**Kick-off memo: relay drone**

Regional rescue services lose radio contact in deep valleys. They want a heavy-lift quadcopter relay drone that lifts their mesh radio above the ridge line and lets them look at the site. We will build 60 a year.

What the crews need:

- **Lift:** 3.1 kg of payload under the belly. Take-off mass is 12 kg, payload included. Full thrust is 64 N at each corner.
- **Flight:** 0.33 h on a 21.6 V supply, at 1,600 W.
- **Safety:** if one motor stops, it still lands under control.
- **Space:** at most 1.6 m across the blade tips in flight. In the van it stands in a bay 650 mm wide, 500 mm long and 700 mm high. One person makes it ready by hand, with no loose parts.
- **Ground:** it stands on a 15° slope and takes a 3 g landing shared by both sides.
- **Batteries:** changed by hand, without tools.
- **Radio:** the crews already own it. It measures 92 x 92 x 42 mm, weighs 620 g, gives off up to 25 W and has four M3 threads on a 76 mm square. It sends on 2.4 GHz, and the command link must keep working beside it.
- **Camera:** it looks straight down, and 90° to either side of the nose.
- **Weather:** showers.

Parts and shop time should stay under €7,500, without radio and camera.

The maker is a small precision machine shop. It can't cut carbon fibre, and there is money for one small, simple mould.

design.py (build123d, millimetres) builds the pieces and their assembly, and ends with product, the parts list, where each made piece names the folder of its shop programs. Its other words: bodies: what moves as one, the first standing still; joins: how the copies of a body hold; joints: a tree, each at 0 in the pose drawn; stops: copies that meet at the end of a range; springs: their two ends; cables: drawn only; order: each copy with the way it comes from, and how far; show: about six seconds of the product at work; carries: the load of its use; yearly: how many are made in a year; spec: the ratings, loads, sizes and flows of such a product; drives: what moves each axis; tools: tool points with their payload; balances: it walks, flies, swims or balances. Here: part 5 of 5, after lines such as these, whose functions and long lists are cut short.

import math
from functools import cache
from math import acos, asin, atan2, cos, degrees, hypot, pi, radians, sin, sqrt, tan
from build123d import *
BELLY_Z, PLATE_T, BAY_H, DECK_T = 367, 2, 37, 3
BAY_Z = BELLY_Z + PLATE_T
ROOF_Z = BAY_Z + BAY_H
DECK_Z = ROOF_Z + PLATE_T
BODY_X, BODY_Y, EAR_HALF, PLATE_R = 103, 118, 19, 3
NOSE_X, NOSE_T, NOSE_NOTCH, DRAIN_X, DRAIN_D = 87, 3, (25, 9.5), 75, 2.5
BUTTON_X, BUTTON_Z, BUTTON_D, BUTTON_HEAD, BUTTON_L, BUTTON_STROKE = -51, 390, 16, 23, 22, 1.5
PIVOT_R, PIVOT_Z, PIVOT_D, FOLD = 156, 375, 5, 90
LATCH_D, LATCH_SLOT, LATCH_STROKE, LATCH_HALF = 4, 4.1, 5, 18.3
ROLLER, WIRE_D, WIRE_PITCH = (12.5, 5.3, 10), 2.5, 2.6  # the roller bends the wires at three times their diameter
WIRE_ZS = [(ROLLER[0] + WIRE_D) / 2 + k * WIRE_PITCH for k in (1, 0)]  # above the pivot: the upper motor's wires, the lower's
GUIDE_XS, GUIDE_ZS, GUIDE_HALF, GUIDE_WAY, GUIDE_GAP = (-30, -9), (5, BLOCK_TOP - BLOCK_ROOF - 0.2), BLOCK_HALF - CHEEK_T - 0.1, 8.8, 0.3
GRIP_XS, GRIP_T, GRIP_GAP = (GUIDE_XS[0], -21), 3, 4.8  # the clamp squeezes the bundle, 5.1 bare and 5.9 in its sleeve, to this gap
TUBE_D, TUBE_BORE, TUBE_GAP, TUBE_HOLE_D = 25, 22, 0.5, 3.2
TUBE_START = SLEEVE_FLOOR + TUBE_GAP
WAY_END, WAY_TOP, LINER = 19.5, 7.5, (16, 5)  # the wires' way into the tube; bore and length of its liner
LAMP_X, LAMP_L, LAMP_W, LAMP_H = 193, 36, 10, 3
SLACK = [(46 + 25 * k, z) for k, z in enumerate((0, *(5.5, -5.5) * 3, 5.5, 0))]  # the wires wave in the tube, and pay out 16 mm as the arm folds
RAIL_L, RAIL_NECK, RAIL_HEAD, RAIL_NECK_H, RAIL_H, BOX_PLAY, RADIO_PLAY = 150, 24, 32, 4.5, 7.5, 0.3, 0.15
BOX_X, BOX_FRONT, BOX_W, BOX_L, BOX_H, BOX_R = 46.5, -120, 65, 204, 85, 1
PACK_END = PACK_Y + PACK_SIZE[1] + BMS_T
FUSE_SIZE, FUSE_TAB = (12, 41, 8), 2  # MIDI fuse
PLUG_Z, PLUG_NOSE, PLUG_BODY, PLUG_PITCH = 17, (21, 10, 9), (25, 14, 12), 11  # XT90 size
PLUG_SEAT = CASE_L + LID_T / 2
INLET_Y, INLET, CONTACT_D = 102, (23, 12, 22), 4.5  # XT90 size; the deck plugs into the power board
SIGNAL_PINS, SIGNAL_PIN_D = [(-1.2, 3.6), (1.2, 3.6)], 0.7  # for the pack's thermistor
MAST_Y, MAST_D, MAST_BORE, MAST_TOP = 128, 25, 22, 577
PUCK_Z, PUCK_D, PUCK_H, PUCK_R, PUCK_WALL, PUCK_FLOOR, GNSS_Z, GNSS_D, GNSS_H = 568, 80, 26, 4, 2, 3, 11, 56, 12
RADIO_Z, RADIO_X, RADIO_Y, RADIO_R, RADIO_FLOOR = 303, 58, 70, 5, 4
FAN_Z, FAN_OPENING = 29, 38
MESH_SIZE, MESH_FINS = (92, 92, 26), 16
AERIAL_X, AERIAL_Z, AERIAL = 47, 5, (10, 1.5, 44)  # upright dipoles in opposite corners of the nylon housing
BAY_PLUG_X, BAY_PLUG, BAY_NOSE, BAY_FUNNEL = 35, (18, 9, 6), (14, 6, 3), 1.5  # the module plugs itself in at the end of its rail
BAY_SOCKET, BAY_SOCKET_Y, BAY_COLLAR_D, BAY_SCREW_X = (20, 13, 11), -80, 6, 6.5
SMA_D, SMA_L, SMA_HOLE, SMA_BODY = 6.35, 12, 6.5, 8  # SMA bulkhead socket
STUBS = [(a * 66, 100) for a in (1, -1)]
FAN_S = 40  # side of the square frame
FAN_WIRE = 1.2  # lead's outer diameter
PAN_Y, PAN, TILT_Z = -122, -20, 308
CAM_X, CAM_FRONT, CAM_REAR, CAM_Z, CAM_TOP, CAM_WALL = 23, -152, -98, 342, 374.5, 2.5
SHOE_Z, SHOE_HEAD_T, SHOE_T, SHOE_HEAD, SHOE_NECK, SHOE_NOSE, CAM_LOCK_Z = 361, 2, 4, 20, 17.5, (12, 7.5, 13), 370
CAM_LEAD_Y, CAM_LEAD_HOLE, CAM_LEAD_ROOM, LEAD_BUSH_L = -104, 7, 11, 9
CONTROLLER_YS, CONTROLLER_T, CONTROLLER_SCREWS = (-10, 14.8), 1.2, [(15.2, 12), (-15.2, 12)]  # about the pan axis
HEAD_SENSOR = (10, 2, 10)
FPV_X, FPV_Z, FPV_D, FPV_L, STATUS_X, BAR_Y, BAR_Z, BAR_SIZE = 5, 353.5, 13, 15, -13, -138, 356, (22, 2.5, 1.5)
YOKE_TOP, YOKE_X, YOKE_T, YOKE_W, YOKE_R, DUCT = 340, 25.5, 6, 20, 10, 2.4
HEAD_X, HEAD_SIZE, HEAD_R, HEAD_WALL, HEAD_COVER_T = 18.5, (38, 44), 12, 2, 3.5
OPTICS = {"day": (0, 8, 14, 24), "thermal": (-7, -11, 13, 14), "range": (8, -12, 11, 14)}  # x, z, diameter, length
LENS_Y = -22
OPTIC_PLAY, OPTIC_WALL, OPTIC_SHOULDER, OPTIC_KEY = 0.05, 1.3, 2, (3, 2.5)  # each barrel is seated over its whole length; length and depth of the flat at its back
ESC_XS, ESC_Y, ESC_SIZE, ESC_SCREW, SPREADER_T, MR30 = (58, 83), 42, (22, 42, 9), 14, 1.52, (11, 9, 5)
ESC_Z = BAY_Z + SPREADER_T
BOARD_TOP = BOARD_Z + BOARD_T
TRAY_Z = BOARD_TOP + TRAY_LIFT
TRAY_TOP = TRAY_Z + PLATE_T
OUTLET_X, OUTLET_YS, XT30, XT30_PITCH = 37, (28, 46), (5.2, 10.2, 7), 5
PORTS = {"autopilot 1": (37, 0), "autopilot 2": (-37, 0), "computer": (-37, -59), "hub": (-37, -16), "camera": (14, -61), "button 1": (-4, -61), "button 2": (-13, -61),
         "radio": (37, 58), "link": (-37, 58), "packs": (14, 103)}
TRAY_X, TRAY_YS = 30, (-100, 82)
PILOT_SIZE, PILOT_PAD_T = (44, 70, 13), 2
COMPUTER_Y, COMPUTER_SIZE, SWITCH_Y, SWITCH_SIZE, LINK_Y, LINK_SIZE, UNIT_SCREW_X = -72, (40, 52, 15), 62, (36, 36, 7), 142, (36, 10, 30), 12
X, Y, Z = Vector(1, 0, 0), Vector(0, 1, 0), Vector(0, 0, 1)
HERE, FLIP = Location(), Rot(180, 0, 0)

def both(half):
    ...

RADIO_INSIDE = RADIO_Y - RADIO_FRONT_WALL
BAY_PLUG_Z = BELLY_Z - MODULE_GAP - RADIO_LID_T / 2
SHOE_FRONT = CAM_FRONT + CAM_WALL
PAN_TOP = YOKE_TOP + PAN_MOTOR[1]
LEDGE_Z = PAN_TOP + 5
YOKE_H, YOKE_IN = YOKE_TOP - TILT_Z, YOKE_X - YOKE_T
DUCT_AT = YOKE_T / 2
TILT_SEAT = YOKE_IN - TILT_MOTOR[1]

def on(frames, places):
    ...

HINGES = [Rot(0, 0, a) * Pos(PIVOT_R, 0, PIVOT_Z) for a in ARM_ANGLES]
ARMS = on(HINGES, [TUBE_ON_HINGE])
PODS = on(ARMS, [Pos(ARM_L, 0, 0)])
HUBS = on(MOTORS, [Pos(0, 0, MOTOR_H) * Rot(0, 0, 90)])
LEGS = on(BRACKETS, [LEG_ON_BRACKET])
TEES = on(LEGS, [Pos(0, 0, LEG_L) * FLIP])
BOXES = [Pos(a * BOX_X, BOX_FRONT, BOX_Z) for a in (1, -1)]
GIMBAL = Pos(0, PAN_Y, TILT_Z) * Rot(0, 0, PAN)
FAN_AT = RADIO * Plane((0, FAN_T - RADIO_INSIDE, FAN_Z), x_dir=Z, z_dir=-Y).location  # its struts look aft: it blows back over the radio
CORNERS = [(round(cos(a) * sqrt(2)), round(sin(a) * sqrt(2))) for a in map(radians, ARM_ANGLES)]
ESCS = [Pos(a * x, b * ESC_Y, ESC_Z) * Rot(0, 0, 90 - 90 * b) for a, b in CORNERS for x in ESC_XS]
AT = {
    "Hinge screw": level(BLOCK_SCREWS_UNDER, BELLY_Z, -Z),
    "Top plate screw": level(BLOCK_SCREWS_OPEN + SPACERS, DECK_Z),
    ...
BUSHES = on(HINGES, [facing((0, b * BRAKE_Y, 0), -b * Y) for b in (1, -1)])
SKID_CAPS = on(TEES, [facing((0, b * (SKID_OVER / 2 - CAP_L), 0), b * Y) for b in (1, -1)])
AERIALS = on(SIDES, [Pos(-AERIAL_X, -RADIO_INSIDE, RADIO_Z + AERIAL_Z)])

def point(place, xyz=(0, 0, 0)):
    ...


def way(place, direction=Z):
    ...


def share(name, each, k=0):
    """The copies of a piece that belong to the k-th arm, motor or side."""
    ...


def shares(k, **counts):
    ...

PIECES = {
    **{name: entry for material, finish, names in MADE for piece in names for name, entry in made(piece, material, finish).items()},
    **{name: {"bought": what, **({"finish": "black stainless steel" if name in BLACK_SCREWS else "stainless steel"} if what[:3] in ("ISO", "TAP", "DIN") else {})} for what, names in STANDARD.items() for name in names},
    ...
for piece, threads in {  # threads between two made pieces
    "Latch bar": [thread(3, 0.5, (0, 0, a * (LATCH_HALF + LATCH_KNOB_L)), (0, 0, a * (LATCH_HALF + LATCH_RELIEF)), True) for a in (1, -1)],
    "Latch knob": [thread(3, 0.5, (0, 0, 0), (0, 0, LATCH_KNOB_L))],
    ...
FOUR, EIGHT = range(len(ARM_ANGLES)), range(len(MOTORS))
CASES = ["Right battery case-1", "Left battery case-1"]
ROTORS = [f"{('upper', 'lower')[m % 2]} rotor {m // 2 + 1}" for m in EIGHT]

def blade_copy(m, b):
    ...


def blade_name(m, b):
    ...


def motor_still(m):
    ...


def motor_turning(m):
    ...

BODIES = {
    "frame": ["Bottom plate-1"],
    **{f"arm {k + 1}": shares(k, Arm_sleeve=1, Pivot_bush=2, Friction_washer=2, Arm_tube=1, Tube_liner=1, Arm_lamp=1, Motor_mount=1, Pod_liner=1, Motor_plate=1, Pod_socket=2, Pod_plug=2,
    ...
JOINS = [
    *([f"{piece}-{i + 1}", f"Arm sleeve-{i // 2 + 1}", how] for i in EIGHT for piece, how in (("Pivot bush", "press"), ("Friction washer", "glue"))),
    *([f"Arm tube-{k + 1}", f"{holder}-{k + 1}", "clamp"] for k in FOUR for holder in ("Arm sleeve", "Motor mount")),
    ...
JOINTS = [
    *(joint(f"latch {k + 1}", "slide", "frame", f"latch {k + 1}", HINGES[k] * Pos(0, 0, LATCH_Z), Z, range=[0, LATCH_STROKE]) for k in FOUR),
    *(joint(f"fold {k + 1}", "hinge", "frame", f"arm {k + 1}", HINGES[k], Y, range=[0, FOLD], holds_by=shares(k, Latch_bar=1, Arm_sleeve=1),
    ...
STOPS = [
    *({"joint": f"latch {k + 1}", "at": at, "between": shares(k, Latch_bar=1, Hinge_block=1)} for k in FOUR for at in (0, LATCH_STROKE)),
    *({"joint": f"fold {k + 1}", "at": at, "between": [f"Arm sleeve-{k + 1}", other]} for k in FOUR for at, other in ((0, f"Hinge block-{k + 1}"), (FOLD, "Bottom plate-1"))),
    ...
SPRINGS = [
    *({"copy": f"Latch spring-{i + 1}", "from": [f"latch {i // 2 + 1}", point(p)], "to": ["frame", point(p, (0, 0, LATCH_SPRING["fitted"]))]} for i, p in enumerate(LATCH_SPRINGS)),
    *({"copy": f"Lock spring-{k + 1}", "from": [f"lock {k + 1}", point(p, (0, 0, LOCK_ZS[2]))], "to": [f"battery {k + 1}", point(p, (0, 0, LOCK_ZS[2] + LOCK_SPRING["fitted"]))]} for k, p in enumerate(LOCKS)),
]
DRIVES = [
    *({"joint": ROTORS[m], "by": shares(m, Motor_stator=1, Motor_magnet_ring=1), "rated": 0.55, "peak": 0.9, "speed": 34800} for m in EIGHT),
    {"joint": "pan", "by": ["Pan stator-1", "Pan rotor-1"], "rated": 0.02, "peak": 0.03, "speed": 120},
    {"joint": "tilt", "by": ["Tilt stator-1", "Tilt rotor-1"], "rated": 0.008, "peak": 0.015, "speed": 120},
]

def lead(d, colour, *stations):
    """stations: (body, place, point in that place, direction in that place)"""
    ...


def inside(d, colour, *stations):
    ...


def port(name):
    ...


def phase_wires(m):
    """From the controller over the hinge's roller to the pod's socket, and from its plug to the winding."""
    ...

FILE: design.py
def controller_wires(m):
    (a, b), x, y_out, top = CORNERS[m // 2], ESC_XS[m % 2], OUTLET_YS[m % 2], BOARD_TOP + XT30[2] + 5
    wires = []
    for colour, dy in (("red", -XT30_PITCH / 2), ("black", XT30_PITCH / 2)):
        y0, y1 = b * OUTLET_YS[0] + dy, b * y_out + dy
        wires.append(inside(2.5, colour, ((a * x, y0, ESC_Z + ESC_SIZE[2]), Z), ((a * x, y0, top), Z), ((a * (x + OUTLET_X) / 2, (y0 + y1) / 2, top + 10.5 + 4 * (m % 2)), (a * (OUTLET_X - x), y1 - y0, 0)), ((a * OUTLET_X, y1, top), -Z)))
    y = 16 - 9 * (m % 2)
    wires.append(inside(1.5, "white", ((a * (x + 5), b * (ESC_Y - ESC_SIZE[1] / 2), ESC_Z + 6), -b * Y), ((a * (x - 8), b * y / 1.6, TRAY_Z - 2), (-a, 0, 0.4)), ((a * PILOT_SIZE[0] / 2, b * (y + 4), TRAY_TOP + 7), -a * X)))
    return wires


def lamp_lead(k):
    arm, hinge, barrel = f"arm {k + 1}", HINGES[k], ARMS[k]
    y, z = WIRE_PITCH / 2, sum(WIRE_ZS) / 2  # through the clamp and over the roller it lies between four phase wires
    return lead(1.2, "white", ("frame", ESCS[2 * k], (0, ESC_SIZE[1] / 2, ESC_SIZE[2] - 1), Y), *(("frame", hinge, (x, y, z), X) for x in (GUIDE_XS[0] - 2, GRIP_XS[1], -1)), (arm, hinge, (1, y, z), X),
                (arm, barrel, (TUBE_START + LINER[1], y, -3), (4, 0, 1)), *((arm, barrel, (x, 0, wave + 3.6), X) for x, wave in SLACK[:6]), (arm, barrel, (LAMP_X - 5, 0, 7), X), (arm, barrel, (LAMP_X, 0, TUBE_BORE / 2), Z))


def pack_leads(k):
    """Plus from the fuse, minus and the thermistor from the protection board."""
    ends = ((4.5, "red", -PLUG_PITCH / 2, 0, FUSE_TAB), (4.5, "black", PLUG_PITCH / 2, 0, 0), (1.6, "white", 1.5, SIGNAL_PINS[0][1], 0))
    return [lead(d, colour, *((f"battery {k + 1}", BOXES[k], (x, y, PLUG_Z + z), Y) for y in (PACK_END + start, PLUG_SEAT - PLUG_BODY[2]))) for d, colour, x, z, start in ends]


def gimbal_lead(d, u, v, *ends):
    """Down the pan motor's shaft, over the yoke's right arm, and in through the tilt motor's shaft."""
    top, side, bend = YOKE_H - DUCT_AT + 0.6 + v, YOKE_X - DUCT_AT + 0.6 + v, YOKE_R - DUCT_AT + 0.6 + v
    return lead(d, "grey", ("frame", Pos(0, PAN_Y, 0) * Rot(0, 0, PAN), (v, u, LEDGE_Z), -Z), ("yoke", GIMBAL, (v, u, top + 3.5), -Z), ("yoke", GIMBAL, (v + 3.5, u, top), X), ("yoke", GIMBAL, (side - bend, u, top), X),
                ("yoke", GIMBAL, (side, u, top - bend), -Z), ("yoke", GIMBAL, (side, u, 3.5 - v), -Z), ("yoke", GIMBAL, (side - 3.5, u, -v), -X), *((body, GIMBAL, xyz, direction) for body, xyz, direction in ends))


def behind(name):
    """In through the hole in an optic's shoulder."""
    x, z, _, length = OPTICS[name]
    return [("camera", (x, LENS_Y + length + more, z), -Y) for more in (OPTIC_SHOULDER, 0)]


CONTROLLER_Z, DATA_Z = LEDGE_Z + CONTROLLER_T / 2, TRAY_TOP + 5
LINK_FRONT, PILOT_REAR, HIGH_Z, LOW_Z = LINK_Y - LINK_SIZE[1] / 2, PILOT_SIZE[1] / 2, ROOF_Z - 5, TRAY_Z - 3  # leads run over the units, or beside the tray's edge
# Rails
#   21.6 V bus, 75 A in hover: two packs, each through its 100 A fuse, 10 AWG leads, its dock, an ideal diode and a shunt on the power board
#     the autopilot reads each pack's voltage, current and thermistor; it won't take off on one pack, and holds each to 90 A, or 120 A for seconds
#     each thermistor is biased through 10 kohm from the first 5 V rail: 2.5 V at 25 C, 1 V at 60 C, on an analogue input of the autopilot
#     when braking rotors lift the bus to 26.3 V, a transistor across each diode returns their current to the packs
#   drive bus: the same, behind the power board's main switch; either pole of the arming button holds it on, and it rides through a break of 0.2 s
#     eight XT30 outlets, 9 A in hover, 30 A peak; the autopilot ends hard climbs by holding all eight together to 120 A at most
#   5 V, 2 A, fused, twice: two converters on the power board, one to each of the autopilot's power inputs
#   12 V, twice: one converter with a 2 A fuse for mission computer and network hub, one with a 1 A fuse for the camera alone, through the shoe's socket
#   21.6 V, 3 A, fused: relay radio, 2.4 GHz, through the socket at the end of its rail
#   21.6 V, 1 A, fused: link radio, 868 MHz, which has its own serial lead to the autopilot and a coaxial lead to each stub antenna
# Loads
#   8 motors, 30 A peak: one controller each, three 16 AWG wires through hinge and tube to a plug in the pod; no brake or encoder; a signal lead from the autopilot to each controller
#   4 arm lamps: lamp output of the upper motor's controller
#   pan and tilt motors, their encoders, the head's inertial sensor, three optics, pilot's camera and two lamps: gimbal controller
#   satellite receiver and compass: autopilot, lead in the mast; fan: 12 V output of the mesh radio; arming button: power board, a lead from each pole
# A thin braided sleeve covers each arm's wires from the guide's clamp to the tube's liner
# A motor is sold with its three leads in a heat-shrink sleeve, which guards them in the pod's window
CABLES = [
    *(wire for m in EIGHT for wire in phase_wires(m) + controller_wires(m)),
    *(lamp_lead(k) for k in FOUR),
    *(wire for k in (0, 1) for wire in pack_leads(k)),
    *(inside(2.5, "red", port(name), ((*PORTS[name], TRAY_Z - 3), Z), ((a * PILOT_SIZE[0] / 2, 0, TRAY_TOP + 7), -a * X)) for name, a in (("autopilot 1", 1), ("autopilot 2", -1))),
    inside(1.6, "white", port("packs"), ((*PORTS["packs"], TRAY_TOP), Z), ((16, 90, HIGH_Z), -Y), ((16, PILOT_REAR + 12, HIGH_Z), -Y), ((16, PILOT_REAR, HIGH_Z - 2), -Y)),
    inside(2, "red", port("computer"), ((*PORTS["computer"], LOW_Z), Z), ((-COMPUTER_SIZE[0] / 2, COMPUTER_Y + 6, DATA_Z), X)),
    inside(2, "red", port("hub"), ((-TRAY_X - 2.3, PORTS["hub"][1] + 8, LOW_Z - 2), Y), ((-TRAY_X - 2.3, SWITCH_Y - 24, LOW_Z), Y), ((-TRAY_X - 2.3, SWITCH_Y - 13, TRAY_TOP + 1), (0, 1, 1)), ((-SWITCH_SIZE[0] / 2, SWITCH_Y - 6, DATA_Z), X)),
    inside(2, "red", port("link"), ((-TRAY_X - 2, 70, LOW_Z), (0.3, 1, 0)), ((-14, LINK_FRONT, LOW_Z), Y)),
    inside(1.6, "grey", ((8, LINK_FRONT, DATA_Z + 1), -Y), ((8, 100, HIGH_Z), -Y), ((8, PILOT_REAR + 12, HIGH_Z), -Y), ((8, PILOT_REAR, HIGH_Z - 2), -Y)),
    *(inside(1.8, "black", ((a * 16, LINK_FRONT, TRAY_TOP + 1), -Y), ((a * 36, INLET_Y + 10.5, TRAY_TOP + 1), a * X), ((a * 55, INLET_Y + 10.5, TRAY_TOP + 1), a * X), ((x, y, BAY_Z + SMA_BODY + 4), -Z), ((x, y, BAY_Z + SMA_BODY), -Z))
      for a, (x, y) in zip((1, -1), STUBS)),
    *(inside(1.6, "blue", port(name), ((PORTS[name][0] - 7, -70 + dx, LOW_Z), (-1, -0.7, 0)), ((-42 + dx, -82, LOW_Z), (-0.6, -1, 0)), ((BUTTON_X + dx, BUTTON_L - BODY_Y - NOSE_T, BUTTON_Z), -Y)) for name, dx in (("button 1", 3), ("button 2", -3))),
    inside(1.6, "red", port("camera"), ((12, -69, BOARD_TOP + 7), (-0.4, -1, 0)), ((-1.2, CAM_LEAD_Y + 9, BOARD_TOP + 5), -Y), ((-1.2, CAM_LEAD_Y, BAY_Z + 2), -Z), ((-1.2, CAM_LEAD_Y, SHOE_Z), -Z)),
    inside(2, "grey", ((1.2, COMPUTER_Y - COMPUTER_SIZE[1] / 2, DATA_Z), -Y), ((1.2, CAM_LEAD_Y - 2, DATA_Z - 8), -Z), ((1.2, CAM_LEAD_Y, BAY_Z + 2), -Z), ((1.2, CAM_LEAD_Y, SHOE_Z), -Z)),
    inside(2, "grey", ((0, COMPUTER_Y + COMPUTER_SIZE[1] / 2, DATA_Z + 1), Y), ((0, -PILOT_SIZE[1] / 2, DATA_Z + 1), Y)),
    inside(2, "grey", ((-14, COMPUTER_Y + COMPUTER_SIZE[1] / 2, DATA_Z + 3), Y), ((-25, -30, ROOF_Z - 3), (-0.2, 1, 0)), ((-25, 28, ROOF_Z - 3), (0.2, 1, 0)), ((-14, SWITCH_Y - SWITCH_SIZE[1] / 2, DATA_Z), (0.4, 1, -0.3))),
    inside(2, "grey", ((-8, SWITCH_Y + SWITCH_SIZE[1] / 2, DATA_Z - 1), Y), ((-10, LINK_FRONT, DATA_Z - 1), Y)),
    inside(2.5, "red", port("radio"), ((TRAY_X + 2.3, 50, LOW_Z), -Y), ((TRAY_X + 2.3, BAY_SOCKET_Y + 10, LOW_Z), -Y), ((BAY_PLUG_X - 1.3, BAY_SOCKET_Y, BOARD_TOP), -Z), ((BAY_PLUG_X - 1.3, BAY_SOCKET_Y, BAY_Z + 1), -Z)),
    inside(2, "grey", ((SWITCH_SIZE[0] / 2, SWITCH_Y - 6, DATA_Z - 1), X), ((27, SWITCH_Y - 18, DATA_Z + 4), (0, -1, 0.4)), ((27, 24, ROOF_Z - 3), -Y), ((27, -56, ROOF_Z - 3), -Y), ((BAY_PLUG_X + 1.3, BAY_SOCKET_Y - 1, LOW_Z), -Z), ((BAY_PLUG_X + 1.3, BAY_SOCKET_Y, BAY_Z + 1), -Z)),
    inside(3, "black", ((BAY_PLUG_X, BAY_PLUG[1] - RADIO_Y, BAY_PLUG_Z), Y), ((42, -46, BAY_PLUG_Z - 6), (0.3, 1, -1)), ((43.5, -38, RADIO_Z + RADIO_FLOOR + MESH_SIZE[2]), -Z)),
    *(lead(1.2, "black", ("frame", p, (0, AERIAL[1], AERIAL[2] / 2), Y), ("frame", p, (11, RADIO_INSIDE - MESH_SIZE[1] / 2, AERIAL[2] / 2 - 4), Y)) for p in AERIALS),
    inside(3, "black", ((0, MAST_Y, PUCK_Z + GNSS_Z), -Z), ((0, MAST_Y, DECK_Z + 2), -Z), ((0, MAST_Y - 10, ROOF_Z - 6), -Y), ((-16, 88, HIGH_Z), -Y), ((4, 52, HIGH_Z), -Y), ((4, PILOT_REAR, HIGH_Z - 2), -Y)),
    *(inside(FAN_WIRE, colour, (point(FAN_AT, (z, -FAN_S / 2 - 12, FAN_WIRE / 2)), X), *(((FAN_S, y - MESH_SIZE[1] / 2, RADIO_Z + FAN_Z + z), Y) for y in (-3, 0))) for colour, z in zip(("red", "black"), both(FAN_WIRE / 2))),
    inside(0.8, "grey", ((FPV_X, PAN_Y - 10, CONTROLLER_Z), -Y), ((FPV_X, CAM_FRONT - 1.5 + FPV_L, CONTROLLER_Z), -Y)),
    inside(0.8, "grey", ((STATUS_X, PAN_Y - 10, CONTROLLER_Z), -Y), ((STATUS_X, SHOE_FRONT + 1, FPV_Z), -Y)),
    inside(0.8, "grey", ((-15, PAN_Y - 10, CONTROLLER_Z), -Y), ((-20, BAR_Y, BAR_Z), -X), ((-CAM_X, BAR_Y, BAR_Z), -X)),
    *(inside(0.5, "grey", ((u, PAN_Y + 1.7, LEDGE_Z), -Z), ((u, PAN_Y + 1.9, PAN_TOP - 2), -Z)) for u in (-0.6, 0, 0.6)),
    inside(0.5, "white", ((0, PAN_Y - 1.7, LEDGE_Z), -Z), ((0, PAN_Y - 1.9, PAN_TOP - 2), -Z)),
    *(gimbal_lead(0.5, u, -0.6, ("yoke", (YOKE_IN - 6, u, 1.9), -X)) for u in (-0.6, 0, 0.6)),
    gimbal_lead(0.5, -0.4, 1, ("yoke", (YOKE_IN - 6, -0.4, -1.9), -X)),
    gimbal_lead(0.5, 0.4, 1, ("camera", (TILT_SEAT - 1, 0.4, -1), -X), ("camera", (2, 7, -2), (-1, 1, 0)), ("camera", (-HEAD_SENSOR[0] / 2, HEAD_SIZE[0] / 2 - HEAD_WALL - HEAD_SENSOR[1], 0), Y)),
    gimbal_lead(0.7, 0.75, 0.3, ("camera", (TILT_SEAT - 1, 0.75, -0.3), -X), ("camera", (7.5, 5, -0.3), Y), ("camera", (3, 9, 4), (-1, 0, 1)), *behind("day")),
    gimbal_lead(0.7, 0, 0.3, ("camera", (TILT_SEAT - 1, 0, -0.3), -X), ("camera", (7, 0, -2), (-1, 0, -0.6)), ("camera", (-1, -0.5, -7), (-1, 0, -0.6)), *behind("thermal")),
    gimbal_lead(0.7, -0.75, 0.3, ("camera", (TILT_SEAT - 1, -0.75, -0.3), -X), ("camera", (7, -1, -6), -Z), *behind("range")),
]


def put(copies, direction=None, travel=30, place=HERE):
    copies = [copies] if isinstance(copies, str) else copies
    return {"put": copies} if direction is None else {"put": copies, "from": way(place, direction), "travel": travel}


def fit(name, each=None, k=0, places=None, travel=20):
    """Fasteners, in one step for each way that they come from."""
    places, steps = places or AT[name], {}
    for copy in share(name, each or len(places), k):
        steps.setdefault(tuple(way(places[int(copy.rpartition("-")[2]) - 1])), []).append(copy)
    return [put(copies, direction, travel) for direction, copies in steps.items()]


def group(name, steps, direction, travel, place=HERE):
    return [{"group": name, "steps": steps}, put("@" + name, direction, travel, place)]


def pod_steps(k):
    """The upper motor goes on the web, and its plug hangs through the window; both plugs are joined under it; the lower motor closes the ring."""
    upper, lower, pod = 2 * k, 2 * k + 1, PODS[k]
    plugs = [step for m in (upper, lower) for step in group(f"pod plug {m + 1}", [put(f"Pod socket-{m + 1}"), put(f"Pod plug-{m + 1}", X, 10, pod)], -Z, 20, pod)]
    plated = [put(motor_still(lower) + motor_turning(lower)), put(f"Motor plate-{k + 1}", Z, 15, pod), *fit("Motor screw", 4, lower)]
    return [put(motor_still(upper) + motor_turning(upper), Z, 30, pod), *fit("Motor screw", 4, upper), *plugs, *group(f"lower motor {k + 1}", plated, -Z, 30, pod), *fit("Pod screw", 2, k), *fit("Ring screw", 2, k)]


def arm_steps(k):
    n, arm, hinge = k + 1, ARMS[k], HINGES[k]
    return group(f"arm {n}", [
        put(f"Arm sleeve-{n}"), *fit("Pivot bush", 2, k, on(BUSHES, [FLIP])), *fit("Friction washer", 2, k), put(f"Hinge block-{n}", -X, 40, hinge),
        put(f"Wire guide-{n}", -X, 45, hinge), *fit("Guide screw", 4, k), put(f"Wire roller-{n}", -Z, 20, hinge), put(f"Pivot pin-{n}", -Y, 45, hinge), put(f"Pivot clip-{n}", -Z, 12, hinge),
        put(f"Latch bar-{n}", Y, 50, hinge), *fit("Latch knob", 2, k), put(share("Latch spring", 2, k), Z, 25), *fit("Spring screw", 2, k),
        *group(f"tube {n}", [put(f"Arm tube-{n}"), put(f"Tube liner-{n}", -X, 10, arm)], X, 55, arm), *fit("Tube screw", 2, k), *fit("Sleeve screw", 2, k), put(f"Arm lamp-{n}", Z, 10, arm),
        *group(f"mount {n}", [put(f"Motor mount-{n}"), put(f"Pod liner-{n}", -X, 50, arm)], X, 45, arm), *fit("Mount pin screw", 1, k), *fit("Mount screw", 2, k),
        *pod_steps(k), put(f"Wire clamp-{n}", -Z, 20, hinge), *fit("Wire clamp screw", 2, k)], Z, 60)


def leg_steps(k):
    n = k + 1
    return group(f"leg {n}", [
        put(f"Skid tee-{n}"), put(f"Skid tube-{n}", Y, 270), *fit("Skid cap", 2, k, SKID_CAPS, 40), put(f"Leg tube-{n}", Z, 40, TEES[k]), put(f"Leg socket-{n}", Z, 40, TEES[k])], Z, 30, LEGS[k])


def battery_steps(k):
    n = k + 1
    lid = group(f"battery lid {n}", [put(f"Battery lid-{n}"), *fit("Lid insert", 4, k), put(f"Battery plug-{n}", -Y, 50)], Y, 45)
    pack = [put(CASES[k]), put(f"Pack pad-{n}", Y, BOX_L), put(shares(k, Cell_pack=1, Pack_protection_board=1, Pack_fuse=1), Y, BOX_L), *lid, *fit("Lid screw", 4, k)]
    lock = [put(f"Lock barrel-{n}"), put(f"Lock spring-{n}", -Z, 20), put(f"Lock pin-{n}", -Z, 30), put(f"Lock knob-{n}", Z, 20)]
    return group(f"battery {n}", pack, -Y, BOX_L + 20) + group(f"lock {n}", lock, Z, 20)


def propeller_steps(m):
    slips = share("Slip washer", 4, m)
    stack = [f"Propeller hub-{m + 1}", slips[::2], [blade_copy(m, b) for b in (0, 1)], slips[1::2], share("Spring washer", 2, m), f"Hub cap-{m + 1}"]
    return [*(put(layer, Z, 10, HUBS[m]) for layer in stack), *fit("Hub screw", 2, m), *fit("Blade screw", 2, m)]

def adapter_steps(k):
    return [put(shares(k, Dock_socket=1, Dock_plug=1), Z, 55), put(f"Dock cap-{k + 1}", Z, 10), *fit("Dock cap screw", 2, k)]


TRAY_STEPS = [put("Tray-1"), put(["Mission computer-1", "Network hub-1", "Autopilot pad-1"], Z), *fit("Tray screw", 4, 1), put("Autopilot-1", Z)]
PUCK_STEPS = [put("Mast foot-1"), put("Grommet-1", -Z), put("Mast-1", Z), put("Puck base-1", Z), put(share("Mast pin", 2), Y, 35), put("GNSS receiver-1", Z), put("Radome-1", Z), *fit("Radome screw")]
DECK_STEPS = [
    put("Deck-1"), put(share("Rail", 2), Z), *fit("Rail screw", 6), put(share("Dock", 2), Z), *fit("Dock screw"),
    *group("mast", PUCK_STEPS, Z, 20), *fit("Mast screw")]
RADIO_STEPS = [
    put("Radio housing-1"), *fit("Radio insert"), put(share("Relay aerial", 2), Z, 60), put(["Fan frame-1", "Fan rotor-1", "Fan leads-1"], Z, 60), *fit("Fan screw"), *fit("Fan nut"),
    put("Mesh radio-1", Z, 60), *fit("Radio screw"), put("Radio lid-1", Z), put("Radio plug-1", -Y), *fit("Radio lid screw")]
HEAD_STEPS = [
    put("Camera head-1"), put(["Tilt stator-1", "Tilt rotor-1"], X, 15, GIMBAL), *fit("Tilt screw", travel=35), put(["Day camera-1", "Thermal camera-1", "Rangefinder-1"], -Y, 30, GIMBAL),
    put("Head sensor-1", -X, 25, GIMBAL), put("Head cover-1", -X, 15, GIMBAL), *fit("Cover screw"), put(["Tilt bearing outer ring-1", "Tilt bearing inner ring-1"], -X, 10, GIMBAL)]
CAMERA_STEPS = [
    put("Camera pod-1"), put(["Pan stator-1", "Pan rotor-1"], -Z), *fit("Pan screw", travel=30), {"put": ["Status lamp-1"], "path": [[0, 6, 0], [0, 0, 30]]}, put("Pilot camera-1", -Y), put("Light bar-1", -X),
    put("Gimbal controller-1", Z), *fit("Gimbal board screw"), put("Yoke-1", -Z), *fit("Yoke screw", 2, 0), *group("camera head", HEAD_STEPS, -Z, 45), *fit("Yoke screw", 2, 1), put("Tilt pin-1", -X, 15, GIMBAL)]
ORDER = [
    put("Bottom plate-1"), *(put(shares(k, Damper=1, Damper_eyelet=1), Z) for k in FOUR), put(["Rail-3", "Camera shoe-1", "Radio socket-1", *share("Leg bracket", 2)], -Z),
    *fit("Rail screw", 3, 2), *fit("Damper screw"), *fit("Socket screw"), put(share("Antenna socket", 2), Z), *fit("Antenna nut"),
    put("Lead bush-1", -Z), put("Shoe socket-1", -Z), put(share("Spacer", 4) + share("Leg post", 4), Z), *fit("Bracket screw"), *fit("Post screw"),
    *(step for k in FOUR for step in arm_steps(k)), *fit("Hinge screw"),
    put(share("Heat spreader", 2), Z, 50), *(step for m in EIGHT for step in group(f"controller {m + 1}", [put(f"Speed controller-{m + 1}"), put(f"Motor plug-{m + 1}", Y, 10, ESCS[m])], Z, 50)), *fit("Controller screw"),
    put(share("Board spacer", 6), Z), *group("board", [put("Power board-1"), put(share("Power socket", 8) + share("Board inlet", 2), Z)], Z, 50),
    put(share("Tray standoff", 4), Z), *fit("Board screw"), *fit("Board nut"), put(share("Power plug", 8), Z),
    *group("tray", TRAY_STEPS, Z, 40), *fit("Tray screw", 4, 0),
    *group("nose", [put("Nose panel-1"), *fit("Nose insert"), put(["Arming button body-1", "Arming button head-1"], -Y), put("Button nut-1", Y)], Z, 50),
    *group("tail", [put("Tail wall-1"), *fit("Tail insert")], Z, 50), put([*share("Side wall", 2), "Link radio-1"], Z, 50), *fit("Wall screw"),
    put("Top plate-1", Z), *fit("Top plate screw"), *group("deck", DECK_STEPS, Z, 30), *fit("Deck screw"), *fit("Sunk deck screw"), *adapter_steps(0), *adapter_steps(1),
    *leg_steps(0), *leg_steps(1), *fit("Leg screw", travel=30),
    *group("radio", RADIO_STEPS, Y, 200), *fit("Radio lock screw"), put(share("Stub antenna", 2), -Z),
    *group("camera", CAMERA_STEPS, -Y, 70), put("Thumb screw-1", -Y),
    *battery_steps(0), *battery_steps(1),
    *(step for m in EIGHT for step in propeller_steps(m)),
]


def spin(turns, **camera):
    return {"move": {**{name: 360 * turns for name in [*ROTORS, "fan"]}, **camera}, "seconds": 1, "steady": True}


def each_arm(name, value):
    return {f"{name} {k + 1}": value for k in FOUR}


BLADES_FOLDED = {blade_name(m, b): 90 - 180 * b for m in EIGHT for b in (0, 1)}
SHOW = [
    {"move": {"arming button": BUTTON_STROKE}, "seconds": 0.3},
    spin(1, pan=-70, tilt=-20), spin(4, pan=110, tilt=-45), spin(7, pan=20, tilt=-90), spin(8, pan=0, tilt=0),
    {"move": {"arming button": 0, **BLADES_FOLDED, **each_arm("latch", LATCH_STROKE)}, "seconds": 0.6},
    {"move": each_arm("fold", FOLD), "seconds": 1},
    {"move": each_arm("latch", 0), "seconds": 0.3},
    {"move": each_arm("latch", LATCH_STROKE), "seconds": 0.2},
    {"move": each_arm("fold", 0), "seconds": 0.8},
    {"move": {**dict.fromkeys(BLADES_FOLDED, 0), **each_arm("latch", 0)}, "seconds": 0.5},
]

product = {
    "name": "Heavy-lift coaxial relay drone",
    "yearly": 60,
    "pieces": PIECES,
    "bodies": BODIES,
    "joins": JOINS,
    "joints": JOINTS,
    "stops": STOPS,
    "springs": SPRINGS,
    "drives": DRIVES,
    "tools": [{"on": "Rail-3", "at": [0, 0, BELLY_Z - RAIL_H], "payload_kg": 3.1}],  # the radio and the camera as drawn are 1.1 kg of it
    "carries": [{"on": ["Rail-3"], "newtons": 30}],
    "balances": True,
    "cables": CABLES,
    "order": ORDER,
    "show": SHOW,
    "spec": {
        "grams": 12000,
        "volts": 21.6, "watts": 1600, "run_hours": 0.33,
        "loads": [{"on": "Motor mount-1", "newtons": 64, "way": way(PODS[0]), "at": point(PODS[0])}],  # full thrust of one motor pair
    },
}
